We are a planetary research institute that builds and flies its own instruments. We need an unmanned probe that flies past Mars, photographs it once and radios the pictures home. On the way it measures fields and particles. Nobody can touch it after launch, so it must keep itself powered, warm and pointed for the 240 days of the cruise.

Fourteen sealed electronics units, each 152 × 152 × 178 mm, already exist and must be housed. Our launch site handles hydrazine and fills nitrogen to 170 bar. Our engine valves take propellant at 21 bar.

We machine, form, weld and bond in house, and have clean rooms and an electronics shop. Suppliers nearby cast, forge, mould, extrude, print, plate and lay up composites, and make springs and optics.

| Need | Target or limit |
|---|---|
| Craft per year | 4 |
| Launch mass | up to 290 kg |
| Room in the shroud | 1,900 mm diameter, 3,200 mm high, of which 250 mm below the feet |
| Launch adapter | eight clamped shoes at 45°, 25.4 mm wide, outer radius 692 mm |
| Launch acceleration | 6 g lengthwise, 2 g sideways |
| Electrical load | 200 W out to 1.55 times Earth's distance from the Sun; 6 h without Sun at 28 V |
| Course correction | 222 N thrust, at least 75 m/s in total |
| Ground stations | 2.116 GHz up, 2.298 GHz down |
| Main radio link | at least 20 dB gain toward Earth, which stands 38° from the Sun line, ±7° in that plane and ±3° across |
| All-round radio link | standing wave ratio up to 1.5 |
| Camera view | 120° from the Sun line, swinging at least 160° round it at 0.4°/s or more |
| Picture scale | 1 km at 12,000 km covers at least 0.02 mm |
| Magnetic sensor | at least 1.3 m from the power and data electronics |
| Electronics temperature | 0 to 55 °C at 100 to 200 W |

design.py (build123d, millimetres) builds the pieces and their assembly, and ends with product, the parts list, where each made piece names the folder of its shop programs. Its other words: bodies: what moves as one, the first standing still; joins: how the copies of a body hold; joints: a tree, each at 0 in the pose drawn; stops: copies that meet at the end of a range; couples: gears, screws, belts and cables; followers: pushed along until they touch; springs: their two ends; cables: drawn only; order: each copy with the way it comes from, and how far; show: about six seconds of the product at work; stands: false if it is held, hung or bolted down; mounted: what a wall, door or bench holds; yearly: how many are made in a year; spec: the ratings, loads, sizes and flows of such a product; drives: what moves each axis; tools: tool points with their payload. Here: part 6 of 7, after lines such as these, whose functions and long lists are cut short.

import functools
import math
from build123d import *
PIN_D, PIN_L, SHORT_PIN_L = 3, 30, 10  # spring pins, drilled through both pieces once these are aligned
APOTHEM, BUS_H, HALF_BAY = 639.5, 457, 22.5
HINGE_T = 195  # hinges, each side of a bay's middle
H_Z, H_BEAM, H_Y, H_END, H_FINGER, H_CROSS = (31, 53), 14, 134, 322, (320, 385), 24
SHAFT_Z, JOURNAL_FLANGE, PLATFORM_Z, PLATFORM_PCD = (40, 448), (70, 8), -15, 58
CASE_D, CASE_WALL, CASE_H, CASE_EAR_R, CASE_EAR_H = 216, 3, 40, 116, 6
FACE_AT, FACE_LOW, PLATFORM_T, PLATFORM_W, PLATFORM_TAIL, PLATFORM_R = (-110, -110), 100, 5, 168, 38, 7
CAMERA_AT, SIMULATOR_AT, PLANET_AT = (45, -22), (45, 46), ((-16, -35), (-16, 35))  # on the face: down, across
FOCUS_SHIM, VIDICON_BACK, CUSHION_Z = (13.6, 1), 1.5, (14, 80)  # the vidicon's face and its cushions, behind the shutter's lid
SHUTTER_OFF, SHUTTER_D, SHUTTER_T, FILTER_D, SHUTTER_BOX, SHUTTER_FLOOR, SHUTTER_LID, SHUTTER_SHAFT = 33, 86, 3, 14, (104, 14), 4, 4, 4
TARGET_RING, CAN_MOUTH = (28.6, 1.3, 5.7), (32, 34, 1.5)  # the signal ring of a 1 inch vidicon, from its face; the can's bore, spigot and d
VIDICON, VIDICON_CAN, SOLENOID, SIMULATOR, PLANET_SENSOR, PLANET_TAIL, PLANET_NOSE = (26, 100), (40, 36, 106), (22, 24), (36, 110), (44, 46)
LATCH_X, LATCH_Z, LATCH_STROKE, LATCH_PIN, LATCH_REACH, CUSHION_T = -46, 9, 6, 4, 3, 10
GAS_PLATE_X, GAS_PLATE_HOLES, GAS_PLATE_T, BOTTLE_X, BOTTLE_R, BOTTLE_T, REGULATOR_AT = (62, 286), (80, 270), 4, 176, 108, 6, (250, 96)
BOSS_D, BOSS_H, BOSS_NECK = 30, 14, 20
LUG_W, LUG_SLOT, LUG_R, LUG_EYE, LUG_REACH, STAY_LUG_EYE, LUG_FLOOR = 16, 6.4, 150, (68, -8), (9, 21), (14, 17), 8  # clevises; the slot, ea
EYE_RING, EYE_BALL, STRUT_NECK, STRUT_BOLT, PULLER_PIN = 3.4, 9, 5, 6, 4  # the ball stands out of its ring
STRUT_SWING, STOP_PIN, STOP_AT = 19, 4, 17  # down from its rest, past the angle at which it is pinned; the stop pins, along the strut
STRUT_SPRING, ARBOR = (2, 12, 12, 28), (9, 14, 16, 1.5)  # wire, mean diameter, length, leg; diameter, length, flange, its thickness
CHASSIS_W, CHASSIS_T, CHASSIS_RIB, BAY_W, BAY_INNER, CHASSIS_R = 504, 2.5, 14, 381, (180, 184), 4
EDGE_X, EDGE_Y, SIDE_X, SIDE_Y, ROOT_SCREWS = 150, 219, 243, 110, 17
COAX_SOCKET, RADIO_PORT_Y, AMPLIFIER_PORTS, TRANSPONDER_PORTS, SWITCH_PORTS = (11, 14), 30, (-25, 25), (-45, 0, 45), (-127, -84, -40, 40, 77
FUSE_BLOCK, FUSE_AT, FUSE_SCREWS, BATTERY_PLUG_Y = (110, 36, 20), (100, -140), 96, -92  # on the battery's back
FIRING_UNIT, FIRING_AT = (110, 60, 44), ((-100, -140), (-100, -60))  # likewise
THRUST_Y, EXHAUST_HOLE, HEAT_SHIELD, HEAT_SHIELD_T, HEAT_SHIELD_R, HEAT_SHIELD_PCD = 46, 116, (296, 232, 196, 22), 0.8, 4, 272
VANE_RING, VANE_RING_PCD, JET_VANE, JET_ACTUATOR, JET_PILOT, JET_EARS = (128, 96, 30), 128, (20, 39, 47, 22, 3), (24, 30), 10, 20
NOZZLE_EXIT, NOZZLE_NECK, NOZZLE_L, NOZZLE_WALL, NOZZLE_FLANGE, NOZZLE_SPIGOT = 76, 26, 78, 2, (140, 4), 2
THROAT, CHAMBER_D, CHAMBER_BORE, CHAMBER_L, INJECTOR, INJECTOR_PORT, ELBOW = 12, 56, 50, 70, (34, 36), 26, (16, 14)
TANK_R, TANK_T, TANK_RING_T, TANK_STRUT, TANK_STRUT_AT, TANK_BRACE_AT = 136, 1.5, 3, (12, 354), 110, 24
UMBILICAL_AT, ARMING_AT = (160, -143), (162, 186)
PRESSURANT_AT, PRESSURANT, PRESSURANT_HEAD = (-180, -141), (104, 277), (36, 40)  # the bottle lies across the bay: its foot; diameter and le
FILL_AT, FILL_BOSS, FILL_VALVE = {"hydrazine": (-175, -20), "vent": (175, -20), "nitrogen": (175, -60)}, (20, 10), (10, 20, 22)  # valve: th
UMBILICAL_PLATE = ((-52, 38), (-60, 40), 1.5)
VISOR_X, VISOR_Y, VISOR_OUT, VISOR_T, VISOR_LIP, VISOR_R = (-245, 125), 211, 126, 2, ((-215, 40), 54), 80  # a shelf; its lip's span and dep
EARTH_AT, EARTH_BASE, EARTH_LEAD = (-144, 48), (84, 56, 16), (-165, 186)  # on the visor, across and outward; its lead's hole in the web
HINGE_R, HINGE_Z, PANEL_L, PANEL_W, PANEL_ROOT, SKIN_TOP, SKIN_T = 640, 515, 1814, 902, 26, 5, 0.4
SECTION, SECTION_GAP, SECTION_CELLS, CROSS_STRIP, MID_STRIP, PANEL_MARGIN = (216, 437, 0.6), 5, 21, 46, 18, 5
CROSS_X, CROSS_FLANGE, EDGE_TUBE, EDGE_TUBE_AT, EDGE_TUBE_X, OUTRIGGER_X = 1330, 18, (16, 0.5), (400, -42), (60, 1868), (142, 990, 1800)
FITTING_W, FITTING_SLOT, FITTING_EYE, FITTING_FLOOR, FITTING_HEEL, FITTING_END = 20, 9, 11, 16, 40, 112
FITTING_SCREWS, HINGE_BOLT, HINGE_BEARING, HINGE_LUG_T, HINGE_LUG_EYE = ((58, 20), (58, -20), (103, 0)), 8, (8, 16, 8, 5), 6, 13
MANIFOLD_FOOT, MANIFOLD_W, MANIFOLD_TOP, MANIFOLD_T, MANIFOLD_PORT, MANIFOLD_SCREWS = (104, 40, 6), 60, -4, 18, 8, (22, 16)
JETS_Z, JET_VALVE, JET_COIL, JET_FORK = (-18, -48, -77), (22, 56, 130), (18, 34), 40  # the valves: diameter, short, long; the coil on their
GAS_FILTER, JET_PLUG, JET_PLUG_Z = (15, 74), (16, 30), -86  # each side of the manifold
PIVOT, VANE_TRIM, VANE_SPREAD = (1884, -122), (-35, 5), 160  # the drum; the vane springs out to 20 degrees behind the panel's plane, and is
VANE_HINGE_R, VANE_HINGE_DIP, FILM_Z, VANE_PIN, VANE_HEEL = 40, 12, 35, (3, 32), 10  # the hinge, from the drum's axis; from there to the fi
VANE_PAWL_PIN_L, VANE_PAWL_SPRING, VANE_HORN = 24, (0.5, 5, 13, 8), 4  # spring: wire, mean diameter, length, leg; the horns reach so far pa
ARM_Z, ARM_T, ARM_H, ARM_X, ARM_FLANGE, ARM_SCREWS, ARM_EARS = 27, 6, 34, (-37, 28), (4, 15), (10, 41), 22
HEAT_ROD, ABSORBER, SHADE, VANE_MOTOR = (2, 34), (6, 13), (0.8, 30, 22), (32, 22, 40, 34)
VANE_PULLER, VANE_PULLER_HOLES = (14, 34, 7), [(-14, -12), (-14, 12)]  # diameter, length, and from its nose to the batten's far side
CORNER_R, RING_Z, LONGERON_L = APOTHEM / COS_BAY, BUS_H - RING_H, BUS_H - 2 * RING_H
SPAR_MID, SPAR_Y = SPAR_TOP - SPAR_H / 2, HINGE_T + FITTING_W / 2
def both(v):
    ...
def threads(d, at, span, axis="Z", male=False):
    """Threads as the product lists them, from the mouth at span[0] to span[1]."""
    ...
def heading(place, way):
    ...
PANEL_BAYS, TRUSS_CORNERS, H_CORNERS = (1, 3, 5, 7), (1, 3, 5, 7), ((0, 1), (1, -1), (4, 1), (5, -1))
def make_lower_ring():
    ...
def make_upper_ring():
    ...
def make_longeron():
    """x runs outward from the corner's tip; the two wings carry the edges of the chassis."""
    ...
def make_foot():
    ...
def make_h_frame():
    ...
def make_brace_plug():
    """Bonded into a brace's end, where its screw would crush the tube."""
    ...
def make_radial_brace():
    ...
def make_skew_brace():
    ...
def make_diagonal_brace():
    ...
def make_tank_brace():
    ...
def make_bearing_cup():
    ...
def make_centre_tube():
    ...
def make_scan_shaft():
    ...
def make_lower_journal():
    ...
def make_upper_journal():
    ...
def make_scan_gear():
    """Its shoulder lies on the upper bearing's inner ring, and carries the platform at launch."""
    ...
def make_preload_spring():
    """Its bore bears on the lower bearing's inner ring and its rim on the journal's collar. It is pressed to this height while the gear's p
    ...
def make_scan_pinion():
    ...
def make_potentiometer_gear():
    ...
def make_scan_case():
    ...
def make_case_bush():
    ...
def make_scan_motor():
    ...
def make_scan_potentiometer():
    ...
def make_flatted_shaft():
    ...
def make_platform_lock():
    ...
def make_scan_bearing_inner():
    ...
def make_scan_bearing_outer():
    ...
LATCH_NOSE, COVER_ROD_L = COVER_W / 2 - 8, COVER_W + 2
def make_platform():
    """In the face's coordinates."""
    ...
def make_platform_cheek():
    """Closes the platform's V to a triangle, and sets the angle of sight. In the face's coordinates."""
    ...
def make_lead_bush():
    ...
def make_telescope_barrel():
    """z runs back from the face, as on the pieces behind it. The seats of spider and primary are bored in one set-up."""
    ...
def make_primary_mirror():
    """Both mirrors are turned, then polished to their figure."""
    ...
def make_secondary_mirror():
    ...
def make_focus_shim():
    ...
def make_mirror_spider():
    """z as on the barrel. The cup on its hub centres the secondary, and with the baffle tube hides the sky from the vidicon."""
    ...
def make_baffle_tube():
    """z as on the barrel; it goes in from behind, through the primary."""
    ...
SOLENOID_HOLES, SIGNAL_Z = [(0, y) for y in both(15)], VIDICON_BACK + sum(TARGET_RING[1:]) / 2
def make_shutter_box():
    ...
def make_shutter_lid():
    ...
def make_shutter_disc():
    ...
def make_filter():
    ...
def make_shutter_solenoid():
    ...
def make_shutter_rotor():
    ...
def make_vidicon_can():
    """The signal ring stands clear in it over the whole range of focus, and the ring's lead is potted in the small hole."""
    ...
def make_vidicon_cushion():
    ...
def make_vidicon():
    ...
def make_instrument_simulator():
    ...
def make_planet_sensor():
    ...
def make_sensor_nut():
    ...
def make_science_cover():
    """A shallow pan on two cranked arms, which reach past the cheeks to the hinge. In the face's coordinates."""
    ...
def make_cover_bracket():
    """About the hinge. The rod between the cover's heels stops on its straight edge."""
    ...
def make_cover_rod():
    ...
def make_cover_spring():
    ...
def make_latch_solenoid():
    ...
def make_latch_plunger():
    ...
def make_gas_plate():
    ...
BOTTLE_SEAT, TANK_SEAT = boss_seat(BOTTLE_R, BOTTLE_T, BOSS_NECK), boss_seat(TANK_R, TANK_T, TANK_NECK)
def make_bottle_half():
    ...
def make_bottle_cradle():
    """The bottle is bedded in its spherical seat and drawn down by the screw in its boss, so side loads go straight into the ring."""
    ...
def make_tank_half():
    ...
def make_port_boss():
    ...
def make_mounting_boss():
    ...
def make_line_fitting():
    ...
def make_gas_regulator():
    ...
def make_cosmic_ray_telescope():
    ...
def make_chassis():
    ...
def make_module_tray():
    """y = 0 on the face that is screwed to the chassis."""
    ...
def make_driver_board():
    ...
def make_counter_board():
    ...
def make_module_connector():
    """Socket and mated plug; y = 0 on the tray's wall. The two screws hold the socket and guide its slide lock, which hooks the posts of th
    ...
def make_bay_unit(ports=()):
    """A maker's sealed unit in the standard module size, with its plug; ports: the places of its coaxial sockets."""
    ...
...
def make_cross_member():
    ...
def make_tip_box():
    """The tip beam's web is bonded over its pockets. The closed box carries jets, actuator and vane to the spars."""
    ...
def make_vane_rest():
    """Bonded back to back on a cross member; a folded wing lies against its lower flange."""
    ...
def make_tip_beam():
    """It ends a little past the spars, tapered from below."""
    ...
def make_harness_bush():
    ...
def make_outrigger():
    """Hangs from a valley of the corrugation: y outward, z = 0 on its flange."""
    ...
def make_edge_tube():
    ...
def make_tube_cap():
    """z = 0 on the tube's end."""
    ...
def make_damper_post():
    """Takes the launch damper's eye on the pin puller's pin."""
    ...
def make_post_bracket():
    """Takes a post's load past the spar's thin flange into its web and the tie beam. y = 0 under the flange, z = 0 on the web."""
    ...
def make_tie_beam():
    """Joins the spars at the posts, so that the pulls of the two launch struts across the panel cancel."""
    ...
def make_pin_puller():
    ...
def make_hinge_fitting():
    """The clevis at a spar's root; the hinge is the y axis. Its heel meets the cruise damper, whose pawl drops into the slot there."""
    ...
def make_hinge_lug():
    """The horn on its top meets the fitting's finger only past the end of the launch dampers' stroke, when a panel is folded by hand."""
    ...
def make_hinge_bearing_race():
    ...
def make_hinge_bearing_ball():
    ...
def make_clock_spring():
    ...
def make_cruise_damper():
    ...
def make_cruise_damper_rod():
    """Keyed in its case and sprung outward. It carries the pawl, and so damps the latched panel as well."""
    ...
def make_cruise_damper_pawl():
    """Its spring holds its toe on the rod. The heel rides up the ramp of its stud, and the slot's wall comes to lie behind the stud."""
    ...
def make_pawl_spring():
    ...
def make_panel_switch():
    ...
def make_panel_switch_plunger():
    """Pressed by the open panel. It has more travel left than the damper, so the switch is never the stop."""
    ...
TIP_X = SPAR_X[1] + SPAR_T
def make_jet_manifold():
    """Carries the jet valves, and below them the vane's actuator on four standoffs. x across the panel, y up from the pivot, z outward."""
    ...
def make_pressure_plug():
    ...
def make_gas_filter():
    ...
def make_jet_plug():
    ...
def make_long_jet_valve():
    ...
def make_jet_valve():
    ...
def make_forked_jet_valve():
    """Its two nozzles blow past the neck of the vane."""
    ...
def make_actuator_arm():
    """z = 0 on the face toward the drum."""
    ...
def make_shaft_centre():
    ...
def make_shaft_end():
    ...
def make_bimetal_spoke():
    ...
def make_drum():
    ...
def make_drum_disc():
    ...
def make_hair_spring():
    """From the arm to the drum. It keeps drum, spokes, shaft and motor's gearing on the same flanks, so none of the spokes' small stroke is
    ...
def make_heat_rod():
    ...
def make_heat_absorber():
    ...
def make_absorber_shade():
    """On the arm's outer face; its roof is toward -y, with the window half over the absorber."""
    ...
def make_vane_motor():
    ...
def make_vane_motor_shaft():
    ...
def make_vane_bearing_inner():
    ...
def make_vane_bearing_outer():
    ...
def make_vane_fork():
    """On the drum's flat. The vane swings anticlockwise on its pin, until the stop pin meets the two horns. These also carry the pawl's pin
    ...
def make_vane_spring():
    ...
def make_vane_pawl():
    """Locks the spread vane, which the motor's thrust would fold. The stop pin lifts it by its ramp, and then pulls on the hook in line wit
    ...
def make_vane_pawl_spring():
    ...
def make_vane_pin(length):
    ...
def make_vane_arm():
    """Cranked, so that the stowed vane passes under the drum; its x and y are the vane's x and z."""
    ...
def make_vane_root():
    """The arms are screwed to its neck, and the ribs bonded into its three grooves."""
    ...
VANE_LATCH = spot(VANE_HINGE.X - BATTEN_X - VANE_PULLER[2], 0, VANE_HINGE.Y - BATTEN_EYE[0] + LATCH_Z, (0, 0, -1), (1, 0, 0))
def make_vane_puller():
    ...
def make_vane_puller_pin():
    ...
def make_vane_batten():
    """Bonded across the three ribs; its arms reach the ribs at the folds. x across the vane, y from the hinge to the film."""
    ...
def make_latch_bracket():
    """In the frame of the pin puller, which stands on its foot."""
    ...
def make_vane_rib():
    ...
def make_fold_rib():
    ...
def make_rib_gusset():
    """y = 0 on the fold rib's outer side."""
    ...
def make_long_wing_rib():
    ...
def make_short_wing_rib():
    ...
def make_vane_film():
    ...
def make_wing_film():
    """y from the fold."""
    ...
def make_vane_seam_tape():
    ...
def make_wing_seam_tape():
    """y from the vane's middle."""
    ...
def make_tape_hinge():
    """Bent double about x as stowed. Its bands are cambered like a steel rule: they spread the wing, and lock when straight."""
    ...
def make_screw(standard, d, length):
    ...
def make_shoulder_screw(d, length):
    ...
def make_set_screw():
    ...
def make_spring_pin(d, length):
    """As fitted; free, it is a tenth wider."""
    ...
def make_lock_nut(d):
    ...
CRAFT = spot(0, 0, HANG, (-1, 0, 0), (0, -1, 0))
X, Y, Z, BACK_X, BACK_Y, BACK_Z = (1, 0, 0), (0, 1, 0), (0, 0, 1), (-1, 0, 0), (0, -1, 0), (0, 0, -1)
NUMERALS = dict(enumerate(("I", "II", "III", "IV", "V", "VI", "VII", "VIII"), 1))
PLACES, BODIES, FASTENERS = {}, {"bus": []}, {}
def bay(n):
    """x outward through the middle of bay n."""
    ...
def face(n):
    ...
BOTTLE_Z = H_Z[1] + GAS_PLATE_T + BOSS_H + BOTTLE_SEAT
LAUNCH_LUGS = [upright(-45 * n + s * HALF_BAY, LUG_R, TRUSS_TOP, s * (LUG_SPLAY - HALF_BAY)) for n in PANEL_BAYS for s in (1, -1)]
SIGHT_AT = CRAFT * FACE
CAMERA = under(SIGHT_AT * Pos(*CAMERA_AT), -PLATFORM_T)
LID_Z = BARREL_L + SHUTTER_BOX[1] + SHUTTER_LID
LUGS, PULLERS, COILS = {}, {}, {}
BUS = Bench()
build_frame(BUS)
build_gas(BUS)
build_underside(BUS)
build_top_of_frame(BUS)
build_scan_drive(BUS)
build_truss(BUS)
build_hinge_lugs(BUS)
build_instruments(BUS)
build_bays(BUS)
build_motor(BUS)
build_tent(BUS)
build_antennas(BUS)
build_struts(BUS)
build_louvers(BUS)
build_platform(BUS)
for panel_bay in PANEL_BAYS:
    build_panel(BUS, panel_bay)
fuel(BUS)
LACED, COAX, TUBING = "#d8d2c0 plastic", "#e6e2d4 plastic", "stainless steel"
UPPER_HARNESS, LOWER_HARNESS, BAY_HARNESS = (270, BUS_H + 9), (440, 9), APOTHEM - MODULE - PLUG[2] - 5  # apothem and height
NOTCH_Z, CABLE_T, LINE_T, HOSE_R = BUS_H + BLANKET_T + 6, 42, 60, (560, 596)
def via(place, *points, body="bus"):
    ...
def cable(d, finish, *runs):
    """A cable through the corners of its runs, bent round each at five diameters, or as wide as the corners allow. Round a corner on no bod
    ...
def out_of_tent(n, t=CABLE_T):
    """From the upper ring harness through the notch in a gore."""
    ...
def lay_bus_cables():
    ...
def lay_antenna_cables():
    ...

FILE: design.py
def lay_platform_cables():
    top, splice = BUS_H + CASE_H + 44, (0, 0, PLATFORM_Z - 14)
    cable(8, LACED, via(CRAFT, (0, -UPPER_HARNESS[0], UPPER_HARNESS[1]), (0, -130, top), (0, 0, top), (0, 0, BUS_H)), via(CRAFT, splice, body="platform"))
    start = via(CRAFT, splice, (0, 0, splice[2] - 14), body="platform")
    on_face = lambda *points: via(SIGHT_AT, *points, body="platform")
    (x, y), lid = CAMERA_AT, -PLATFORM_T - LID_Z
    cable(3, LACED, start, on_face((x - 10, y + 44, lid - 60), (x, y + 44, lid - 128), (x, y, lid - 128), (x, y, lid - VIDICON_BACK - VIDICON[1] - 10)))
    cable(1.5, COAX, via(CAMERA, *[(0, r, LID_Z + z) for r, z in ((TARGET_RING[0] / 2, SIGNAL_Z), (28, SIGNAL_Z), (28, 122))], body="platform"), on_face((x, y, lid - 128)))
    cable(3, LACED, start, on_face((x - 10, y + 44, lid - 46), (x + SHUTTER_OFF, y + 44, lid - 46), (x + SHUTTER_OFF, y, lid - 46), (x + SHUTTER_OFF, y, lid - SOLENOID[1])))
    for u, v in PLANET_AT:
        cable(3, LACED, start, on_face((u, v, -PLATFORM_T - PLANET_TAIL[1] - 20), (u, v, -PLATFORM_T - PLANET_TAIL[1])))
    cable(3, LACED, start, on_face((LATCH_X, 0, -90), (LATCH_X, 0, 14), (LATCH_X, 20, 14), (LATCH_X, LATCH_NOSE - 34, LATCH_Z)))

def lay_motor_lines():
    at = face(2)
    line, splice = at * Pos(0, THRUST_Y), (40, 178, -90)
    engine, valve = line * ENGINE, EXIT_Z - NOZZLE_L - CHAMBER_L - INJECTOR_PORT
    cable(8, LACED, via(bay(2), (UPPER_HARNESS[0], splice[0], UPPER_HARNESS[1]), (440, splice[0], UPPER_HARNESS[1]), (440, splice[0], RING_Z - 26)), via(at, splice))
    r = VANE_RING[0] / 2 + JET_ACTUATOR[1] - 10
    for k, way in enumerate(([(r, r, -80)], [], [(-r, r, -80)], [(r, r, -80), (r, -r, -80)])):
        cable(3, LACED, via(at, splice), via(line, *way), via(engine * Rot(0, 0, 90 * k), (r, 32, -62), (r, 32, 0), (r, JET_ACTUATOR[0] / 2, 0)))
    cable(3, LACED, via(at, splice), via(engine, (0, 60, valve), (0, INJECTOR[0] / 2, valve)))
    out = CHASSIS_T + EARTH_AT[1]
    for (x, y), end in ((EARTH_LEAD, [(*EARTH_LEAD, out), (EARTH_AT[0], EARTH_LEAD[1], out), (EARTH_AT[0], VISOR_Y + VISOR_T / 2, out)]), (ARMING_AT, [(*ARMING_AT, CHASSIS_T)])):
        cable(3, LACED, via(at, splice, (math.copysign(90, x), y, -90), (x, y, -90), *end))
    cable(10, LACED, via(bay(2), (LOWER_HARNESS[0], 0, LOWER_HARNESS[1])), via(at, (*UMBILICAL_AT, -120), (*UMBILICAL_AT, CHASSIS_T + UMBILICAL_PLATE[2] - 24)))
    (head, high), port = PRESSURANT_HEAD, TANK_RING_T / 2 + TANK_SEAT + BOSS_H
    x, y, side = PRESSURANT_AT[0] + PRESSURANT[1] + high, PRESSURANT_AT[1], TANK_R + 24
    cable(3, LACED, via(bay(2), (LOWER_HARNESS[0], 0, LOWER_HARNESS[1])), via(at, (x - 24, y - 46, PRESSURANT_Z - 80), (x - 24, y - 46, PRESSURANT_Z), (x - 24, y - head / 2, PRESSURANT_Z)))
    cable(4, TUBING, via(at, (x - 14, y, PRESSURANT_Z - head / 2), (x - 14, y, PRESSURANT_Z - 70), (side - 8, y + 60, PRESSURANT_Z - 120)),
          via(line, (side - 8, -40, TANK_Z + 90), (side, 0, TANK_Z + 50), (side, 0, TANK_Z - 70), (60, 0, TANK_Z - port - 38), (0, 0, TANK_Z - port - 38), (0, 0, TANK_Z - port - 12)))
    # Service lines from the valves on the web: to the injector's fill port, to a tee in the tank's gas line, and to the bottle.
    stem = lambda key, out: via(at, (*FILL_AT[key], CHASSIS_T - FILL_VALVE[1]), (*FILL_AT[key], out))
    cable(4, TUBING, stem("hydrazine", -110), via(line, (-side, 0, -140)), via(engine, (-side + 10, 0, valve), (-INJECTOR[0] / 2 - 14, 0, valve)))
    cable(4, TUBING, stem("vent", -130), via(line, (side - 8, -40, -200), (side - 8, -40, TANK_Z + 120)))
    cable(4, TUBING, stem("nitrogen", PRESSURANT_Z), via(at, (x - 10, y + 50, PRESSURANT_Z), (x - 10, y + head / 2, PRESSURANT_Z)))
    # The feed line is a loop, which takes up the errors of the struts and the engine's growth.
    level, loop = TANK_Z + port + ELBOW[1], 96
    cable(4, TUBING, via(line, (ELBOW[0], 0, level), (loop, 0, level)), via(engine, (loop, 0, valve), (INJECTOR[0] / 2 + 12, 0, valve)))


def lay_panel_cables():
    base, port = H_Z[1] + GAS_PLATE_T, BOTTLE_Z + BOTTLE_SEAT + BOSS_H + 12
    for k in range(2):
        x, y = REGULATOR_AT
        cable(4, TUBING, via(CRAFT * Rot(0, 0, 180 * k), (BOTTLE_X, 0, port), (BOTTLE_X, 0, port + 30), (x, y, port + 30), (x, y, base + 58)))
    for n in PANEL_BAYS:
        name, at, side = f"panel {NUMERALS[n]}", bay(n) * Pos(HINGE_R, 0, HINGE_Z), CRAFT * Rot(0, 0, 180 * (n in (3, 5)))
        on_panel = lambda *points: via(at, *points, body=name)
        hole, outside, tip_z = HARNESS_HOLE[0], HINGE_R + 16, PIVOT[1]
        to_squibs, to_latch, splice = [(x, hole, SPAR_MID) for x in (SQUIB_LEAD[0] - 30, CROSS_X - 60, TIP_X + 16)]
        end = ARM_Z + ARM_T + VANE_MOTOR[1] + VANE_MOTOR[3]
        # The laced bundle crosses its hinge along the axis, where its loose wires only twist.
        cable(7, LACED, out_of_tent(n), via(bay(n), (HINGE_R, CABLE_T, NOTCH_Z)), via(at, (0, CABLE_T, 0)), on_panel((0, 140, 0), (50, hole, SPAR_MID), to_squibs))
        for run in ((to_squibs, to_latch), (to_latch, splice)):
            cable(7, LACED, on_panel(*run))
        cable(4, LACED, on_panel(splice, (PIVOT[0], hole, tip_z), (PIVOT[0], end, tip_z)))
        plug, plug_end = TIP_X + MANIFOLD_T / 2, MANIFOLD_W / 2 + JET_PLUG[1]
        cable(4, LACED, on_panel(splice, (TIP_X + 16, hole - 30, SPAR_MID - 10), (plug + 6, plug_end + 26, JET_PLUG_Z), (plug, plug_end, JET_PLUG_Z)))
        for coil, z in zip(COILS[n], JETS_Z):
            far = heading(at.inverse() * coil, Z).Y < 0  # a lead to the other side passes between two valves
            way = [(TIP_X + 30, 44, JET_PLUG_Z + 4), *[(TIP_X + 30, y, z - 15) for y in (20, -44)] * far]
            cable(2, LACED, on_panel((plug + JET_PLUG[0] / 2, plug_end - 14, JET_PLUG_Z), *way), via(coil, (0, 0, JET_COIL[1] + 12), (0, 0, JET_COIL[1]), body=name))
        for y in both(MID_STRIP / 2 + 1):  # a pair of wires along each row of sections, soldered to their tabs
            over = SKIN_TOP + SECTION[2] + 1
            cable(2, LACED, on_panel((26, 154, SPAR_MID / 2), (PANEL_ROOT - 4, y + 16, -8), (PANEL_ROOT - 14, y, over), (SECTION_X[-1] + SECTION[0] / 2, y, over)))
        for s in (1, -1):
            x, y = SQUIB_LEAD[0], s * SQUIB_LEAD[1]
            cable(2, LACED, on_panel(to_squibs, (x, y, SPAR_MID), (x, y, 24)), via(PULLERS[n, s], (0, 0, 46), (0, 0, 30), body=name))
        cable(2, LACED, on_panel(to_latch, (CROSS_X - 60, 20, tip_z + 10)), via(at * VANE_LATCH, *[(x - VANE_PULLER[1], 0, LATCH_Z) for x in (-30, 0)], body=name))
        cable(2, LACED, out_of_tent(n, 50), via(bay(n), (outside, 50, NOTCH_Z), (outside, 0, BUS_H / 2 + EDGE_Y), (outside, -HINGE_T + 7.5, BUS_H / 2 + EDGE_Y)))
        x, y = REGULATOR_AT
        lane = 20 if n in (1, 5) else 36
        cable(4, TUBING, via(side, (x + 20, y, base + lane - 10), (x + 60, y, base + lane - 10), (x + 60, y / 2, RING_Z - 60)),
              via(bay(n), (340, LINE_T, RING_Z - 30), (340, LINE_T, NOTCH_Z), (HOSE_R[0], LINE_T, NOTCH_Z), (HOSE_R[0], 0, NOTCH_Z + 16), (HOSE_R[0], -hole, NOTCH_Z), (HOSE_R[1], -hole, NOTCH_Z)),
              via(at, (0, -hole, 0), body=None), on_panel((64, -hole, SPAR_MID), (TIP_X + 24, -hole, SPAR_MID), (TIP_X + 24, 22 - hole, SPAR_MID), (TIP_X + MANIFOLD_PORT, 46 - hole, SPAR_MID), (TIP_X + MANIFOLD_PORT, -MANIFOLD_W / 2 - GAS_FILTER[1], SPAR_MID)))


lay_bus_cables()
lay_antenna_cables()
lay_platform_cables()
lay_motor_lines()
lay_panel_cables()

if __name__ == "__main__":
    assembly = Compound(children=[
        *[place * make_lower_ring() for place in PLACES["Lower ring"]],  # Lower ring
        *[place * make_longeron() for place in PLACES["Longeron"]],  # Longeron
        *[place * make_foot() for place in PLACES["Foot"]],  # Foot
        *[place * make_spring_pin(PIN_D, PIN_L) for place in PLACES["Locating pin"]],  # Locating pin
        *[place * make_radial_brace() for place in PLACES["Radial brace"]],  # Radial brace
        *[place * make_brace_plug() for place in PLACES["Brace plug"]],  # Brace plug
        *[place * make_skew_brace() for place in PLACES["Skew brace"]],  # Skew brace
        *[place * make_h_frame() for place in PLACES["H-frame"]],  # H-frame
        *[place * make_diagonal_brace() for place in PLACES["Diagonal brace"]],  # Diagonal brace
        *[place * make_bottle_half() for place in PLACES["Bottle half"]],  # Bottle half
        *[place * make_mounting_boss() for place in PLACES["Mounting boss"]],  # Mounting boss
        *[place * make_port_boss() for place in PLACES["Port boss"]],  # Port boss
        *[place * make_line_fitting() for place in PLACES["Line fitting"]],  # Line fitting
        *[place * make_gas_plate() for place in PLACES["Gas plate"]],  # Gas plate
        *[place * make_bottle_cradle() for place in PLACES["Bottle cradle"]],  # Bottle cradle
        *[place * make_gas_regulator() for place in PLACES["Gas regulator"]],  # Gas regulator
        *[place * make_cosmic_ray_telescope() for place in PLACES["Cosmic ray telescope"]],  # Cosmic ray telescope
        *[place * make_platform_lock() for place in PLACES["Platform lock"]],  # Platform lock
        *[place * make_lower_blanket() for place in PLACES["Lower blanket"]],  # Lower blanket
        *[place * make_camera_blanket_side() for place in PLACES["Camera blanket side"]],  # Camera blanket side
        *[place * make_camera_blanket_back() for place in PLACES["Camera blanket back"]],  # Camera blanket back
        *[place * make_canopus_tracker() for place in PLACES["Canopus tracker"]],  # Canopus tracker
        *[place * make_tracker_hood() for place in PLACES["Tracker hood"]],  # Tracker hood
        *[place * make_tracker_baffle() for place in PLACES["Tracker baffle"]],  # Tracker baffle
        *[place * make_ring_sensor() for place in PLACES["Secondary Sun sensor"]],  # Secondary Sun sensor
        *[place * make_ring_sensor() for place in PLACES["Separation switch"]],  # Separation switch
        *[place * make_bearing_cup() for place in PLACES["Bearing cup"]],  # Bearing cup
        *[place * make_scan_bearing_outer() for place in PLACES["Scan bearing outer ring"]],  # Scan bearing outer ring
        *[place * make_scan_bearing_inner() for place in PLACES["Scan bearing inner ring"]],  # Scan bearing inner ring
        *[place * make_centre_tube() for place in PLACES["Centre tube"]],  # Centre tube
        *[place * make_upper_ring() for place in PLACES["Upper ring"]],  # Upper ring
        *[place * make_scan_shaft() for place in PLACES["Scan shaft"]],  # Scan shaft
        *[place * make_lower_journal() for place in PLACES["Lower journal"]],  # Lower journal
        *[place * make_upper_journal() for place in PLACES["Upper journal"]],  # Upper journal
        *[place * make_preload_spring() for place in PLACES["Preload spring"]],  # Preload spring
        *[place * make_scan_gear() for place in PLACES["Scan gear"]],  # Scan gear
        *[place * make_spring_pin(4, 14) for place in PLACES["Gear pin"]],  # Gear pin
        *[place * make_scan_case() for place in PLACES["Scan case"]],  # Scan case
        *[place * make_case_bush() for place in PLACES["Case bush"]],  # Case bush
        *[place * make_scan_motor() for place in PLACES["Scan motor"]],  # Scan motor
        *[place * make_flatted_shaft() for place in PLACES["Scan motor shaft"]],  # Scan motor shaft
        *[place * make_scan_pinion() for place in PLACES["Scan pinion"]],  # Scan pinion
        *[place * make_set_screw() for place in PLACES["Set screw, thread lock"]],  # Set screw, thread lock
        *[place * make_scan_potentiometer() for place in PLACES["Scan potentiometer"]],  # Scan potentiometer
        *[place * make_flatted_shaft() for place in PLACES["Scan potentiometer shaft"]],  # Scan potentiometer shaft
        *[place * make_potentiometer_gear() for place in PLACES["Potentiometer gear"]],  # Potentiometer gear
        *[place * make_truss_ring() for place in PLACES["Truss ring"]],  # Truss ring
        *[place * make_truss_tube() for place in PLACES["Truss tube"]],  # Truss tube
        *[place * make_truss_foot() for place in PLACES["Truss foot"]],  # Truss foot
        *[place * make_truss_lug() for place in PLACES["Truss lug"]],  # Truss lug
        *[place * make_stay_lug() for place in PLACES["Stay lug"]],  # Stay lug
        *[place * make_dust_lug() for place in PLACES["Dust lug"]],  # Dust lug
        *[place * make_dish_post() for place in PLACES["Dish post"]],  # Dish post
        *[place * make_front_dish_strut() for place in PLACES["Front dish strut"]],  # Front dish strut
        *[place * make_rear_dish_strut() for place in PLACES["Rear dish strut"]],  # Rear dish strut
        *[place * make_dish_pad() for place in PLACES["Dish pad"]],  # Dish pad
        *[place * make_mast_socket() for place in PLACES["Mast socket"]],  # Mast socket
        *[place * make_probe_launcher() for place in PLACES["Probe launcher"]],  # Probe launcher
        *[place * make_blanket_skirt() for place in PLACES["Blanket skirt"]],  # Blanket skirt
        *[place * make_blanket_gore() for place in PLACES["Blanket gore"]],  # Blanket gore
        *[place * make_mast_gore() for place in PLACES["Mast gore"]],  # Mast gore
        *[place * make_blanket_cap() for place in PLACES["Blanket cap"]],  # Blanket cap
        *[place * make_hinge_lug() for place in PLACES["Hinge lug"]],  # Hinge lug
        *[place * make_hinge_bearing_race() for place in PLACES["Hinge bearing race"]],  # Hinge bearing race
        *[place * make_hinge_bearing_ball() for place in PLACES["Hinge bearing ball"]],  # Hinge bearing ball
        *[place * make_sensor_pedestal() for place in PLACES["Sensor pedestal"]],  # Sensor pedestal
        *[place * make_sensor_bracket() for place in PLACES["Sensor bracket"]],  # Sensor bracket
        *[place * make_sun_sensor() for place in PLACES["Sun sensor"]],  # Sun sensor
        *[place * make_spring_pin(PIN_D, SHORT_PIN_L) for place in PLACES["Sensor pin"]],  # Sensor pin
        *[place * make_sample_bar() for place in PLACES["Sample bar"]],  # Sample bar
        *[place * make_sample_disc() for place in PLACES["Sample disc"]],  # Sample disc
        *[place * make_plasma_probe() for place in PLACES["Plasma probe"]],  # Plasma probe
        *[place * make_radiation_detector() for place in PLACES["Trapped radiation detector"]],  # Trapped radiation detector
        *[place * make_dust_bracket() for place in PLACES["Dust bracket"]],  # Dust bracket
        *[place * make_dust_detector() for place in PLACES["Dust detector"]],  # Dust detector
        *[place * make_mast() for place in PLACES["Mast"]],  # Mast
        *[place * make_stay_collar() for place in PLACES["Stay collar"]],  # Stay collar
        *[place * make_instrument_collar() for place in PLACES["Instrument collar"]],  # Instrument collar
        *[place * make_steady_collar() for place in PLACES["Steady collar"]],  # Steady collar
        *[place * make_ion_chamber() for place in PLACES["Ion chamber"]],  # Ion chamber
        *[place * make_magnetometer() for place in PLACES["Magnetometer"]],  # Magnetometer
        *[place * make_choke_ring() for place in PLACES["Choke ring"]],  # Choke ring
        *[place * make_ground_plane() for place in PLACES["Ground plane"]],  # Ground plane
        *[place * make_mast_tip() for place in PLACES["Mast tip"]],  # Mast tip
        *[place * make_cross_iris() for place in PLACES["Cross iris"]],  # Cross iris
        *[place * make_ring_iris() for place in PLACES["Ring iris"]],  # Ring iris
        *[place * make_stay_foot() for place in PLACES["Stay foot"]],  # Stay foot
        *[place * make_cable_clip() for place in PLACES["Cable clip"]],  # Cable clip
        *[place * make_short_mast_damper() for place in PLACES["Short mast damper"]],  # Short mast damper
        *[place * make_long_mast_damper() for place in PLACES["Long mast damper"]],  # Long mast damper
        *[place * make_reflector() for place in PLACES["Reflector"]],  # Reflector
        *[place * make_feed_pad() for place in PLACES["Feed pad"]],  # Feed pad
        *[place * make_feed_strut() for place in PLACES["Feed strut"]],  # Feed strut
        *[place * make_feed_plate() for place in PLACES["Feed plate"]],  # Feed plate
        *[place * make_feed_horn() for place in PLACES["Feed horn"]],  # Feed horn
        *[place * make_feed_dipoles() for place in PLACES["Feed dipoles"]],  # Feed dipoles
        *[place * make_launch_damper() for place in PLACES["Launch damper"]],  # Launch damper
        *[place * make_launch_damper_head() for place in PLACES["Launch damper head"]],  # Launch damper head
        *[place * make_launch_damper_rod() for place in PLACES["Launch damper rod"]],  # Launch damper rod
        *[place * make_spring_pin(STOP_PIN, LUG_W) for place in PLACES["Stop pin"]],  # Stop pin
        *[place * make_spring_pin(STOP_PIN, LUG_W + ARBOR[1]) for place in PLACES["Spring anchor pin"]],  # Spring anchor pin
        *[place * make_strut_spring() for place in PLACES["Strut spring"]],  # Strut spring
        *[place * make_spring_arbor() for place in PLACES["Spring arbor"]],  # Spring arbor
        *[place * make_shoulder_screw(STRUT_BOLT, LUG_W + ARBOR[1]) for place in PLACES["Strut bolt"]],  # Strut bolt
        *[place * make_shoulder_screw(STRUT_BOLT, LUG_W) for place in PLACES["Stay bolt"]],  # Stay bolt
        *[place * make_lock_nut(5) for place in PLACES["Strut nut"]],  # Strut nut
        *[place * make_chassis() for place in PLACES["Chassis"]],  # Chassis
        *[place * make_module_tray() for place in PLACES["Module tray"]],  # Module tray
        *[place * make_driver_board() for place in PLACES["Driver board"]],  # Driver board
        *[place * make_counter_board() for place in PLACES["Counter board"]],  # Counter board
        *[place * make_module_connector() for place in PLACES["Module connector"]],  # Module connector
        *[place * make_bay_unit() for place in PLACES["Main inverter"]],  # Main inverter
        *[place * make_bay_unit() for place in PLACES["Gyro inverter"]],  # Gyro inverter
        *[place * make_bay_unit() for place in PLACES["Science data unit"]],  # Science data unit
        *[place * make_bay_unit() for place in PLACES["Camera electronics"]],  # Camera electronics
        *[place * make_bay_unit() for place in PLACES["Data encoder"]],  # Data encoder
        *[place * make_bay_unit() for place in PLACES["Command decoder"]],  # Command decoder
        *[place * make_bay_unit(TRANSPONDER_PORTS) for place in PLACES["Radio transponder"]],  # Radio transponder
        *[place * make_bay_unit() for place in PLACES["Tape recorder"]],  # Tape recorder
        *[place * make_bay_unit(AMPLIFIER_PORTS) for place in PLACES["Travelling-wave amplifier"]],  # Travelling-wave amplifier
        *[place * make_bay_unit(AMPLIFIER_PORTS) for place in PLACES["Cavity amplifier"]],  # Cavity amplifier
        *[place * make_antenna_switch() for place in PLACES["Antenna switch"]],  # Antenna switch
        *[place * make_bay_unit() for place in PLACES["Gyro package"]],  # Gyro package
        *[place * make_bay_unit() for place in PLACES["Sequencer"]],  # Sequencer
        *[place * make_battery() for place in PLACES["Battery"]],  # Battery
        *[place * make_flanged_box(FUSE_BLOCK) for place in PLACES["Fuse block"]],  # Fuse block
        *[place * make_flanged_box(FIRING_UNIT) for place in PLACES["Firing unit"]],  # Firing unit
        *[place * make_bay_unit() for place in PLACES["Booster regulator"]],  # Booster regulator
        *[place * make_nozzle() for place in PLACES["Nozzle"]],  # Nozzle
        *[place * make_thrust_chamber() for place in PLACES["Thrust chamber"]],  # Thrust chamber
        *[place * make_catalyst_bed() for place in PLACES["Catalyst bed"]],  # Catalyst bed
        *[place * make_injector_valve() for place in PLACES["Injector valve"]],  # Injector valve
        *[place * make_jet_vane_ring() for place in PLACES["Jet vane ring"]],  # Jet vane ring
        *[place * make_jet_vane_actuator() for place in PLACES["Jet vane actuator"]],  # Jet vane actuator
        *[place * make_jet_vane_shaft() for place in PLACES["Jet vane shaft"]],  # Jet vane shaft
        *[place * make_jet_vane() for place in PLACES["Jet vane"]],  # Jet vane
        *[place * make_jet_vane_pin() for place in PLACES["Jet vane pin"]],  # Jet vane pin
        *[place * make_motor_web() for place in PLACES["Motor web"]],  # Motor web
        *[place * make_visor() for place in PLACES["Visor"]],  # Visor
        *[place * make_aiming_wedge() for place in PLACES["Aiming wedge"]],  # Aiming wedge
        *[place * make_thrust_plate() for place in PLACES["Thrust plate"]],  # Thrust plate
        *[place * make_earth_detector() for place in PLACES["Earth detector"]],  # Earth detector
        *[place * make_arming_box() for place in PLACES["Arming box"]],  # Arming box
        *[place * make_umbilical_socket() for place in PLACES["Umbilical socket"]],  # Umbilical socket
        *[place * make_umbilical_plate() for place in PLACES["Umbilical plate"]],  # Umbilical plate
        *[place * make_heat_shield() for place in PLACES["Heat shield"]],  # Heat shield
        *[place * make_lock_nut(3) for place in PLACES["Small lock nut"]],  # Small lock nut
        *[place * make_pressurant_bottle() for place in PLACES["Pressurant bottle"]],  # Pressurant bottle
        *[place * make_bottle_saddle() for place in PLACES["Bottle saddle"]],  # Bottle saddle
        *[place * make_bottle_strap() for place in PLACES["Bottle strap"]],  # Bottle strap
        *[place * make_fill_valve() for place in PLACES["Fill valve"]],  # Fill valve
        *[place * make_tank_strut() for place in PLACES["Tank strut"]],  # Tank strut
        *[place * make_tank_ring() for place in PLACES["Tank ring"]],  # Tank ring
        *[place * make_tank_half() for place in PLACES["Tank half"]],  # Tank half
        *[place * make_tank_flange() for place in PLACES["Tank flange"]],  # Tank flange
        *[place * make_propellant_bladder() for place in PLACES["Propellant bladder"]],  # Propellant bladder
        *[place * make_tank_seal() for place in PLACES["Tank seal"]],  # Tank seal
        *[place * make_tank_closure() for place in PLACES["Tank closure"]],  # Tank closure
        *[place * make_tank_outlet() for place in PLACES["Tank outlet"]],  # Tank outlet
        *[place * make_standpipe() for place in PLACES["Standpipe"]],  # Standpipe
        *[place * make_elbow_fitting() for place in PLACES["Elbow fitting"]],  # Elbow fitting
        *[place * make_hydrazine() for place in PLACES["Hydrazine"]],  # Hydrazine
        *[place * make_tank_brace() for place in PLACES["Tank brace"]],  # Tank brace
        *[place * make_corner_shield() for place in PLACES["Corner shield"]],  # Corner shield
        *[place * make_coil_housing() for place in PLACES["Coil housing"]],  # Coil housing
        *[place * make_bimetal_coil() for place in PLACES["Bimetal coil"]],  # Bimetal coil
        *[place * make_louver_frame() for place in PLACES["Louver frame"]],  # Louver frame

        *[place * make_louver_spindle() for place in PLACES["Louver spindle"]],  # Louver spindle
        *[place * make_spindle_bush() for place in PLACES["Spindle bush"]],  # Spindle bush
        *[place * make_louver_blade() for place in PLACES["Louver blade"]],  # Louver blade
        *[place * make_bay_shield() for place in PLACES["Bay shield"]],  # Bay shield
        *[place * make_platform() for place in PLACES["Platform"]],  # Platform
        *[place * make_platform_cheek() for place in PLACES["Platform cheek"]],  # Platform cheek
        *[place * make_lead_bush() for place in PLACES["Lead bush"]],  # Lead bush
        *[place * make_planet_sensor() for place in PLACES["Wide-angle planet sensor"]],  # Wide-angle planet sensor
        *[place * make_sensor_nut() for place in PLACES["Sensor nut"]],  # Sensor nut
        *[place * make_planet_sensor() for place in PLACES["Narrow-angle planet gate"]],  # Narrow-angle planet gate
        *[place * make_telescope_barrel() for place in PLACES["Telescope barrel"]],  # Telescope barrel
        *[place * make_primary_mirror() for place in PLACES["Primary mirror"]],  # Primary mirror
        *[place * make_baffle_tube() for place in PLACES["Baffle tube"]],  # Baffle tube
        *[place * make_mirror_spider() for place in PLACES["Mirror spider"]],  # Mirror spider
        *[place * make_secondary_mirror() for place in PLACES["Secondary mirror"]],  # Secondary mirror
        *[place * make_focus_shim() for place in PLACES["Focus shim"]],  # Focus shim
        *[place * make_shutter_box() for place in PLACES["Shutter box"]],  # Shutter box
        *[place * make_shutter_lid() for place in PLACES["Shutter lid"]],  # Shutter lid
        *[place * make_shutter_solenoid() for place in PLACES["Shutter solenoid"]],  # Shutter solenoid
        *[place * make_shutter_rotor() for place in PLACES["Shutter solenoid rotor"]],  # Shutter solenoid rotor
        *[place * make_shutter_disc() for place in PLACES["Shutter disc"]],  # Shutter disc
        *[place * make_filter() for place in PLACES["Red filter"]],  # Red filter
        *[place * make_filter() for place in PLACES["Green filter"]],  # Green filter
        *[place * make_vidicon_can() for place in PLACES["Vidicon can"]],  # Vidicon can
        *[place * make_vidicon_cushion() for place in PLACES["Vidicon cushion"]],  # Vidicon cushion
        *[place * make_vidicon() for place in PLACES["Vidicon"]],  # Vidicon
        *[place * make_instrument_simulator() for place in PLACES["Instrument simulator"]],  # Instrument simulator
        *[place * make_cover_bracket() for place in PLACES["Cover bracket"]],  # Cover bracket
        *[place * make_latch_solenoid() for place in PLACES["Cover latch solenoid"]],  # Cover latch solenoid
        *[place * make_latch_plunger() for place in PLACES["Cover latch plunger"]],  # Cover latch plunger
        *[place * make_cover_spring() for place in PLACES["Cover spring"]],  # Cover spring
        *[place * make_science_cover() for place in PLACES["Science cover"]],  # Science cover
        *[place * make_cover_rod() for place in PLACES["Cover rod"]],  # Cover rod
        *[place * make_panel_skin() for place in PLACES["Panel skin"]],  # Panel skin
        *[place * make_corrugation() for place in PLACES["Corrugation"]],  # Corrugation
        *[place * make_spar() for place in PLACES["Spar"]],  # Spar
        *[place * make_hinge_fitting() for place in PLACES["Hinge fitting"]],  # Hinge fitting
        *[place * make_damper_post() for place in PLACES["Damper post"]],  # Damper post
        *[place * make_post_bracket() for place in PLACES["Post bracket"]],  # Post bracket
        *[place * make_tie_beam() for place in PLACES["Tie beam"]],  # Tie beam
        *[place * make_cross_member() for place in PLACES["Cross member"]],  # Cross member
        *[place * make_tip_box() for place in PLACES["Tip box"]],  # Tip box
        *[place * make_tip_beam() for place in PLACES["Tip beam"]],  # Tip beam
        *[place * make_harness_bush() for place in PLACES["Harness bush"]],  # Harness bush
        *[place * make_outrigger() for place in PLACES["Outrigger"]],  # Outrigger
        *[place * make_edge_tube() for place in PLACES["Edge tube"]],  # Edge tube
        *[place * make_tube_cap() for place in PLACES["Tube cap"]],  # Tube cap
        *[place * make_cell_section() for place in PLACES["Cell section"]],  # Cell section
        *[place * make_pin_puller() for place in PLACES["Pin puller"]],  # Pin puller
        *[place * make_jet_manifold() for place in PLACES["Jet manifold"]],  # Jet manifold
        *[place * make_pressure_plug() for place in PLACES["Pressure plug"]],  # Pressure plug
        *[place * make_gas_filter() for place in PLACES["Gas filter"]],  # Gas filter
        *[place * make_jet_plug() for place in PLACES["Jet plug"]],  # Jet plug
        *[place * make_vane_rest() for place in PLACES["Vane rest"]],  # Vane rest
        *[place * make_latch_bracket() for place in PLACES["Latch bracket"]],  # Latch bracket
        *[place * make_vane_puller() for place in PLACES["Vane pin puller"]],  # Vane pin puller
        *[place * make_vane_puller_pin() for place in PLACES["Vane puller pin"]],  # Vane puller pin
        *[place * make_shaft_centre() for place in PLACES["Shaft centre"]],  # Shaft centre
        *[place * make_shaft_end() for place in PLACES["Shaft end"]],  # Shaft end
        *[place * make_drum_disc() for place in PLACES["Drum disc"]],  # Drum disc
        *[place * make_hair_spring() for place in PLACES["Hair spring"]],  # Hair spring
        *[place * make_drum() for place in PLACES["Drum"]],  # Drum
        *[place * make_bimetal_spoke() for place in PLACES["Bimetal spoke"]],  # Bimetal spoke
        *[place * make_heat_rod() for place in PLACES["Heat rod"]],  # Heat rod
        *[place * make_heat_absorber() for place in PLACES["Heat absorber"]],  # Heat absorber
        *[place * make_vane_bearing_outer() for place in PLACES["Vane bearing outer ring"]],  # Vane bearing outer ring
        *[place * make_vane_bearing_inner() for place in PLACES["Vane bearing inner ring"]],  # Vane bearing inner ring
        *[place * make_actuator_arm() for place in PLACES["Actuator arm"]],  # Actuator arm
        *[place * make_vane_motor() for place in PLACES["Vane motor"]],  # Vane motor
        *[place * make_vane_motor_shaft() for place in PLACES["Vane motor shaft"]],  # Vane motor shaft
        *[place * make_absorber_shade() for place in PLACES["Absorber shade"]],  # Absorber shade
        *[place * make_vane_root() for place in PLACES["Vane root"]],  # Vane root
        *[place * make_vane_fork() for place in PLACES["Vane fork"]],  # Vane fork
        *[place * make_vane_arm() for place in PLACES["Vane arm"]],  # Vane arm
        *[place * make_vane_spring() for place in PLACES["Vane spring"]],  # Vane spring
        *[place * make_vane_pin(VANE_PIN[1]) for place in PLACES["Vane pin"]],  # Vane pin
        *[place * make_vane_pawl() for place in PLACES["Vane pawl"]],  # Vane pawl
        *[place * make_vane_pawl_spring() for place in PLACES["Vane pawl spring"]],  # Vane pawl spring
        *[place * make_vane_pin(VANE_PAWL_PIN_L) for place in PLACES["Vane pawl pin"]],  # Vane pawl pin
        *[place * make_vane_rib() for place in PLACES["Vane rib"]],  # Vane rib
        *[place * make_fold_rib() for place in PLACES["Fold rib"]],  # Fold rib
        *[place * make_rib_gusset() for place in PLACES["Rib gusset"]],  # Rib gusset
        *[place * make_vane_batten() for place in PLACES["Vane batten"]],  # Vane batten
        *[place * make_vane_film() for place in PLACES["Vane film"]],  # Vane film
        *[place * make_wing_film() for place in PLACES["Wing film"]],  # Wing film
        *[place * make_vane_seam_tape() for place in PLACES["Vane seam tape"]],  # Vane seam tape
        *[place * make_wing_seam_tape() for place in PLACES["Wing seam tape"]],  # Wing seam tape
        *[place * make_long_wing_rib() for place in PLACES["Long wing rib"]],  # Long wing rib
        *[place * make_short_wing_rib() for place in PLACES["Short wing rib"]],  # Short wing rib
        *[place * make_tape_hinge() for place in PLACES["Tape hinge"]],  # Tape hinge
        *[place * make_long_jet_valve() for place in PLACES["Long jet valve"]],  # Long jet valve
        *[place * make_jet_valve() for place in PLACES["Jet valve"]],  # Jet valve
        *[place * make_forked_jet_valve() for place in PLACES["Forked jet valve"]],  # Forked jet valve
        *[place * make_cruise_damper() for place in PLACES["Cruise damper"]],  # Cruise damper
        *[place * make_cruise_damper_rod() for place in PLACES["Cruise damper rod"]],  # Cruise damper rod
        *[place * make_cruise_damper_pawl() for place in PLACES["Cruise damper pawl"]],  # Cruise damper pawl
        *[place * make_pawl_spring() for place in PLACES["Pawl spring"]],  # Pawl spring
        *[place * make_panel_switch() for place in PLACES["Panel switch"]],  # Panel switch
        *[place * make_panel_switch_plunger() for place in PLACES["Panel switch plunger"]],  # Panel switch plunger
        *[place * make_shoulder_screw(HINGE_BOLT, FITTING_W) for place in PLACES["Hinge bolt"]],  # Hinge bolt
        *[place * make_lock_nut(6) for place in PLACES["Lock nut"]],  # Lock nut
        *[place * make_clock_spring() for place in PLACES["Clock spring"]],  # Clock spring
        *[place * make_screw("ISO4762", 3, 5) for place in PLACES["Cap screw M3x5, thread lock"]],  # Cap screw M3x5, thread lock
        *[place * make_screw("ISO4762", 3, 6) for place in PLACES["Cap screw M3x6, thread lock"]],  # Cap screw M3x6, thread lock
        *[place * make_screw("ISO4762", 3, 8) for place in PLACES["Cap screw M3x8, thread lock"]],  # Cap screw M3x8, thread lock
        *[place * make_screw("ISO4762", 3, 10) for place in PLACES["Cap screw M3x10, thread lock"]],  # Cap screw M3x10, thread lock
        *[place * make_screw("ISO4762", 3, 14) for place in PLACES["Cap screw M3x14, thread lock"]],  # Cap screw M3x14, thread lock
        *[place * make_screw("ISO4762", 4, 8) for place in PLACES["Cap screw M4x8, thread lock"]],  # Cap screw M4x8, thread lock
        *[place * make_screw("ISO4762", 4, 10) for place in PLACES["Cap screw M4x10, thread lock"]],  # Cap screw M4x10, thread lock
        *[place * make_screw("ISO4762", 4, 12) for place in PLACES["Cap screw M4x12, thread lock"]],  # Cap screw M4x12, thread lock
        *[place * make_screw("ISO4762", 4, 20) for place in PLACES["Cap screw M4x20, thread lock"]],  # Cap screw M4x20, thread lock
        *[place * make_screw("ISO4762", 4, 25) for place in PLACES["Cap screw M4x25, thread lock"]],  # Cap screw M4x25, thread lock
        *[place * make_screw("ISO4762", 4, 30) for place in PLACES["Cap screw M4x30, thread lock"]],  # Cap screw M4x30, thread lock
        *[place * make_screw("ISO4762", 4, 35) for place in PLACES["Cap screw M4x35, thread lock"]],  # Cap screw M4x35, thread lock
        *[place * make_screw("ISO4762", 5, 10) for place in PLACES["Cap screw M5x10, thread lock"]],  # Cap screw M5x10, thread lock
        *[place * make_screw("ISO4762", 5, 12) for place in PLACES["Cap screw M5x12, thread lock"]],  # Cap screw M5x12, thread lock
        *[place * make_screw("ISO4762", 5, 16) for place in PLACES["Cap screw M5x16, thread lock"]],  # Cap screw M5x16, thread lock
        *[place * make_screw("ISO4762", 5, 22) for place in PLACES["Cap screw M5x22, thread lock"]],  # Cap screw M5x22, thread lock
        *[place * make_screw("ISO4762", 5, 30) for place in PLACES["Cap screw M5x30, thread lock"]],  # Cap screw M5x30, thread lock
        *[place * make_screw("ISO4762", 5, 35) for place in PLACES["Cap screw M5x35, thread lock"]],  # Cap screw M5x35, thread lock
        *[place * make_screw("ISO4762", 6, 20) for place in PLACES["Cap screw M6x20, thread lock"]],  # Cap screw M6x20, thread lock
        *[place * make_screw("ISO4762", 8, 12) for place in PLACES["Cap screw M8x12, thread lock"]],  # Cap screw M8x12, thread lock
        *[place * make_screw("ISO7380", 3, 6) for place in PLACES["Button screw M3x6, thread lock"]],  # Button screw M3x6, thread lock
        *[place * make_screw("ISO7380", 3, 8) for place in PLACES["Button screw M3x8, thread lock"]],  # Button screw M3x8, thread lock
        *[place * make_screw("ISO7380", 3, 12) for place in PLACES["Button screw M3x12, thread lock"]],  # Button screw M3x12, thread lock
        *[place * make_screw("ISO7380", 4, 10) for place in PLACES["Button screw M4x10, thread lock"]],  # Button screw M4x10, thread lock
        *[place * make_screw("ISO7380", 4, 12) for place in PLACES["Button screw M4x12, thread lock"]],  # Button screw M4x12, thread lock
        *[place * make_screw("ISO7380", 4, 40) for place in PLACES["Button screw M4x40, thread lock"]],  # Button screw M4x40, thread lock
        *[place * make_screw("ISO7380", 5, 45) for place in PLACES["Button screw M5x45, thread lock"]],  # Button screw M5x45, thread lock
    ])

MILLED, SHEET, STEEL, TITANIUM, LAMINATE = "aluminium 6061-T6", "aluminium 5052-H32", "stainless steel 304", "titanium grade 2", "phenolic laminate"
BRIGHT, WHITE, BLACK, GOLD, OLIVE = "polished aluminium", "#ece8dc paint", "#1c1c20 paint", "#c9a040 paint", "#55503c paint"


def made(material, finish, *names, **more):
    return {name: {"folder": name.lower().replace(" ", "_").replace("-", "_"), "material": material, "finish": finish, **more} for name in names}


def bought(what, material, finish, parts, **more):
    """parts: the grams of each piece of the unit."""
    return {name: {"bought": what, "material": material, "finish": finish, "grams": grams, **(more if k == 0 else {})} for k, (name, grams) in enumerate(parts.items())}


def male(d, length, start=0):
    return threads(d, [(0, 0)], (start, start - length), male=True)


FINE = lambda male, span: [{"male": male, "d": PLANET_NOSE, "pitch": 1, "from": [0, 0, span[0]], "to": [0, 0, span[1]]}]
UNITS = {"Main inverter": ("inverter 52 V to 50 V 2400 Hz, 150 W", 3200), "Gyro inverter": ("inverter 52 V to 28 V 400 Hz, 30 W", 2600), "Science data unit": ("science data automation unit, 7 W", 3200),
         "Camera electronics": ("television camera electronics, 8 W", 2400), "Data encoder": ("telemetry encoder, 100 channels, 8 W", 4200), "Command decoder": ("command decoder, 29 commands, 3 W", 3200),
         "Radio transponder": ("S-band transponder, 15 W", 4600), "Tape recorder": ("sealed tape recorder, 5.24 Mbit, 8 W", 4800), "Travelling-wave amplifier": ("S-band travelling-wave amplifier 10 W with supply", 3800),
         "Cavity amplifier": ("S-band triode cavity amplifier 7 W with supply", 2800), "Gyro package": ("package of three rate gyros with autopilot and servo amplifiers, 28 V 400 Hz", 4400), "Sequencer": ("central sequencer, 38.4 kHz, 7 W", 4200),
         "Booster regulator": ("booster regulator 25 to 50 V in, 52 V 150 W out, with blocking diodes, charger and main switch", 3600)}
VANES = [f"vane {NUMERALS[n]}" for n in PANEL_BAYS]
PANELS = [f"panel {NUMERALS[n]}" for n in PANEL_BAYS]
LATCHES = [f"latch {NUMERALS[n]}" for n in PANEL_BAYS]
STRUTS = [f"strut {k + 1}" for k in range(len(LAUNCH_LUGS))]
VANE_LATCHES, TRIMS = [f"{vane} latch" for vane in VANES], [f"trim {NUMERALS[n]}" for n in PANEL_BAYS]
WINGS = [f"{vane} {hand} wing" for vane in VANES for hand in ("left", "right")]
JET_VANES = [f"jet vane {k + 1}" for k in range(4)]

product = {
    "name": "Mars flyby space probe",
    "yearly": 4,
    "pieces": {
        **made(MILLED, OLIVE, "Lower ring", "Upper ring", "Longeron", "H-frame"),
        **made(MILLED, WHITE, "Chassis", "Sample bar", "Sample disc", "Feed horn", "Feed plate", "Damper post", "Instrument collar", "Steady collar", "Mast tip", "Platform cheek"),
        **made(MILLED, WHITE, "Tracker hood", inside=BLACK),
        **made(MILLED, "aluminium", "Foot", "Brace plug", "Radial brace", "Skew brace", "Diagonal brace", "Bearing cup", "Centre tube", "Scan shaft", "Lower journal", "Upper journal", "Scan case",
               "Vidicon can", "Instrument simulator", "Gas plate", "Bottle cradle", "Tank strut", "Tank brace", "Truss tube", "Truss foot", "Truss ring", "Truss lug", "Stay lug", "Dust lug", "Dust bracket", "Dish pad", "Dish post",
               "Front dish strut", "Rear dish strut", "Mast socket", "Stay collar", "Stay foot", "Hinge fitting", "Hinge lug", "Post bracket", "Shaft centre", "Vane fork", "Vane pawl", "Vane root", "Vane rib", "Long wing rib", "Short wing rib",
               "Fold rib", "Spring arbor", "Bottle saddle", "Bottle strap"),
        **made(MILLED, BRIGHT, "Primary mirror", "Secondary mirror", "Motor web", "Coil housing", "Mast", "Ground plane", "Choke ring", "Edge tube"),
        **made(MILLED, BLACK, "Telescope barrel", "Mirror spider", "Baffle tube", "Shutter disc", "Sensor pedestal", "Jet manifold", "Heat absorber", "Tie beam", "Tip box", "Actuator arm"),
        **made(MILLED, GOLD, "Module tray", "Sensor bracket", "Shutter box", "Shutter lid"),
        **made("aluminium 7075-T6", "aluminium", "Scan gear"),
        **made("stainless steel 303", "stainless steel", "Scan pinion", "Potentiometer gear"),
        **made(SHEET, BRIGHT, "Corner shield", "Bay shield", "Louver frame", "Louver blade", "Absorber shade"),
        **made(SHEET, WHITE, "Platform", "Visor", "Panel skin", "Tracker baffle"),
        **made(SHEET, GOLD, "Science cover", "Cover bracket"),
        **made(SHEET, BLACK, "Corrugation", "Spar", "Cross member", "Vane rest", "Tip beam", "Outrigger", "Umbilical plate", "Latch bracket"),
        **made(SHEET, "aluminium", "Vane arm", "Vane batten", "Rib gusset", "Focus shim", "Cross iris", "Ring iris"),
        **made(SHEET, "#3f6b3a paint", "Reflector"),
        **made(STEEL, "stainless steel", "Cover rod", "Louver spindle", "Heat shield", "Jet vane ring", "Jet vane", "Nozzle", "Thrust chamber"),
        **made(TITANIUM, "titanium", "Tank half", "Tank ring", "Tank flange", "Tank closure", "Tank outlet", "Standpipe", "Aiming wedge", "Thrust plate"),
        **made("titanium grade 5", "titanium", "Bottle half", "Port boss", "Mounting boss"),
        **made(LAMINATE, "#d6b23c plastic", "Feed strut"),
        **made(LAMINATE, "#4a3620 plastic", "Feed pad", "Shaft end"),
        **made(LAMINATE, "#c8a050 plastic", "Drum", "Drum disc"),
        **made("copper", "copper", "Heat rod"),
        **made("foam", "grey foam", "Vidicon cushion"),
        **made("fabric", "#2a272a fabric", "Blanket gore", "Mast gore", "Blanket skirt", "Blanket cap"),
        **made("fabric", "#e6e6ea fabric", "Lower blanket", "Camera blanket side", "Camera blanket back"),
        **made("PET", "#9aa8c8 plastic", "Vane film", "Wing film"),  # aluminised
        **made("PET", "#c4cde0 plastic", "Vane seam tape", "Wing seam tape"),
        **made("FR4", "green", "Driver board", "Counter board"),
        **FASTENERS,
        "Set screw, thread lock": {"bought": "ISO4026 M3x5"},
        **{name: {"bought": f"ISO10511 M{d}", "material": "stainless steel", "finish": "stainless steel"} for name, d in (("Small lock nut", 3), ("Strut nut", 5), ("Lock nut", 6))},  # zinc would sublime in vacuum
        **bought("cable clip for a 4 mm cable, with a foot for bonding to a 100 mm tube", "nylon", "#3a3430 plastic", {"Cable clip": 1.5}),
        **bought("end cap for a 16 mm tube", "nylon", "black plastic", {"Tube cap": 4}),
        **bought("slotted spring pin 4 x 16, stainless, ISO 8752", "stainless steel", "stainless steel", {"Stop pin": 0.9}),
        **bought("slotted spring pin 4 x 30, stainless, ISO 8752", "stainless steel", "stainless steel", {"Spring anchor pin": 1.8}),
        **bought("slotted spring pin 4 x 14, ISO 8752", "spring steel", "blackened steel", {"Gear pin": 0.8}),
        **bought("slotted spring pin 3 x 30, ISO 8752", "spring steel", "blackened steel", {"Locating pin": 1}),
        **bought("slotted spring pin 3 x 10, ISO 8752", "spring steel", "blackened steel", {"Sensor pin": 0.3}),
        **bought("grooved pin 1.5 x 12, stainless, ISO 8740", "stainless steel", "stainless steel", {"Jet vane pin": 0.2}),
        **bought("disc spring 40.5 x 50 x 0.7, free height 1.5, 250 N at 1.0", "spring steel", "blackened steel", {"Preload spring": 4}),
        **bought("shoulder screw 8 x 20, M6, ISO 7379", "steel", "stainless steel", {"Hinge bolt": 15}, threads=male(6, 11, -FITTING_W)),
        **bought("shoulder screw 6 x 30, M5, ISO 7379", "steel", "stainless steel", {"Strut bolt": 11}, threads=male(5, 9.5, -LUG_W - ARBOR[1])),
        **bought("shoulder screw 6 x 16, M5, ISO 7379", "steel", "stainless steel", {"Stay bolt": 8}, threads=male(5, 9.5, -LUG_W)),
        **bought("spherical plain bearing GE 8, PTFE lined", "steel", "ground steel", {"Hinge bearing race": 4, "Hinge bearing ball": 4}),
        **bought("thin section bearing 40 x 52 x 7, radial, 3.4 kN", "bearing steel", "ground steel", {"Scan bearing outer ring": 19, "Scan bearing inner ring": 13}),
        "Vane bearing outer ring": {"bought": "BEARING 6800"},
        "Vane bearing inner ring": {"bought": "BEARING 6800"},
        **bought("synchronous gear motor 28 V 400 Hz 3 W, 0.5 rpm, 1.2 N m, with reversing switches", "steel", "black paint", {"Scan motor": 420, "Scan motor shaft": 7}),
        **bought("three-turn potentiometer 10k, sealed", "aluminium", "blue paint", {"Scan potentiometer": 45, "Scan potentiometer shaft": 3}),
        **bought("stepping gear motor 32 mm, 28 V 0.15 A, 1:400, 2 N m, with potentiometer", "steel", BLACK, {"Vane motor": 240, "Vane motor shaft": 5}),
        **bought("limited-angle torque motor 28 V 0.2 A, 0.03 N m, with flange, potentiometer and cross-drilled stainless shaft", "steel", "stainless steel", {"Jet vane actuator": 90, "Jet vane shaft": 4}),
        **bought("rotary indexing solenoid 28 V 0.5 A, 0.015 N m, with position switch", "steel", "zinc steel", {"Shutter solenoid": 55, "Shutter solenoid rotor": 2}),
        **bought("pull solenoid 28 V 0.3 A, 6 mm, 4 N, spring return", "steel", "zinc steel", {"Cover latch solenoid": 35, "Cover latch plunger": 3}),
        **bought("pyrotechnic pin puller with flange, pin 4, stroke 6, two bridgewires of 1 ohm", "steel", "stainless steel", {"Vane pin puller": 32, "Vane puller pin": 3}),
        **bought("parallel pin 3 m6 x 32, hardened stainless, ISO 8734", "stainless steel", "stainless steel", {"Vane pin": 1.8}),
        **bought("parallel pin 3 m6 x 24, hardened stainless, ISO 8734", "stainless steel", "stainless steel", {"Vane pawl pin": 1.3}),
        **bought("torsion spring, wire 0.5, 25 turns, wound 90 degrees as fitted: 2.5 N mm shut, 3.1 lifted", "spring steel", "stainless steel", {"Vane pawl spring": 0.6}),
        **bought("torsion spring, wire 0.7, 20 turns, free at 250 degrees: 33 N mm stowed, 12 spread", "spring steel", "stainless steel", {"Vane spring": 1}),
        **bought("torsion spring, wire 1, 24 turns, free at 180 degrees: 0.068 N m shut, 0.011 open", "spring steel", "stainless steel", {"Cover spring": 3}),
        **bought("torsion spring, wire 2, 5 turns, wound 36 degrees as fitted: 0.5 N m on the stop, 0.76 swung down", "spring steel", "stainless steel", {"Strut spring": 6}),
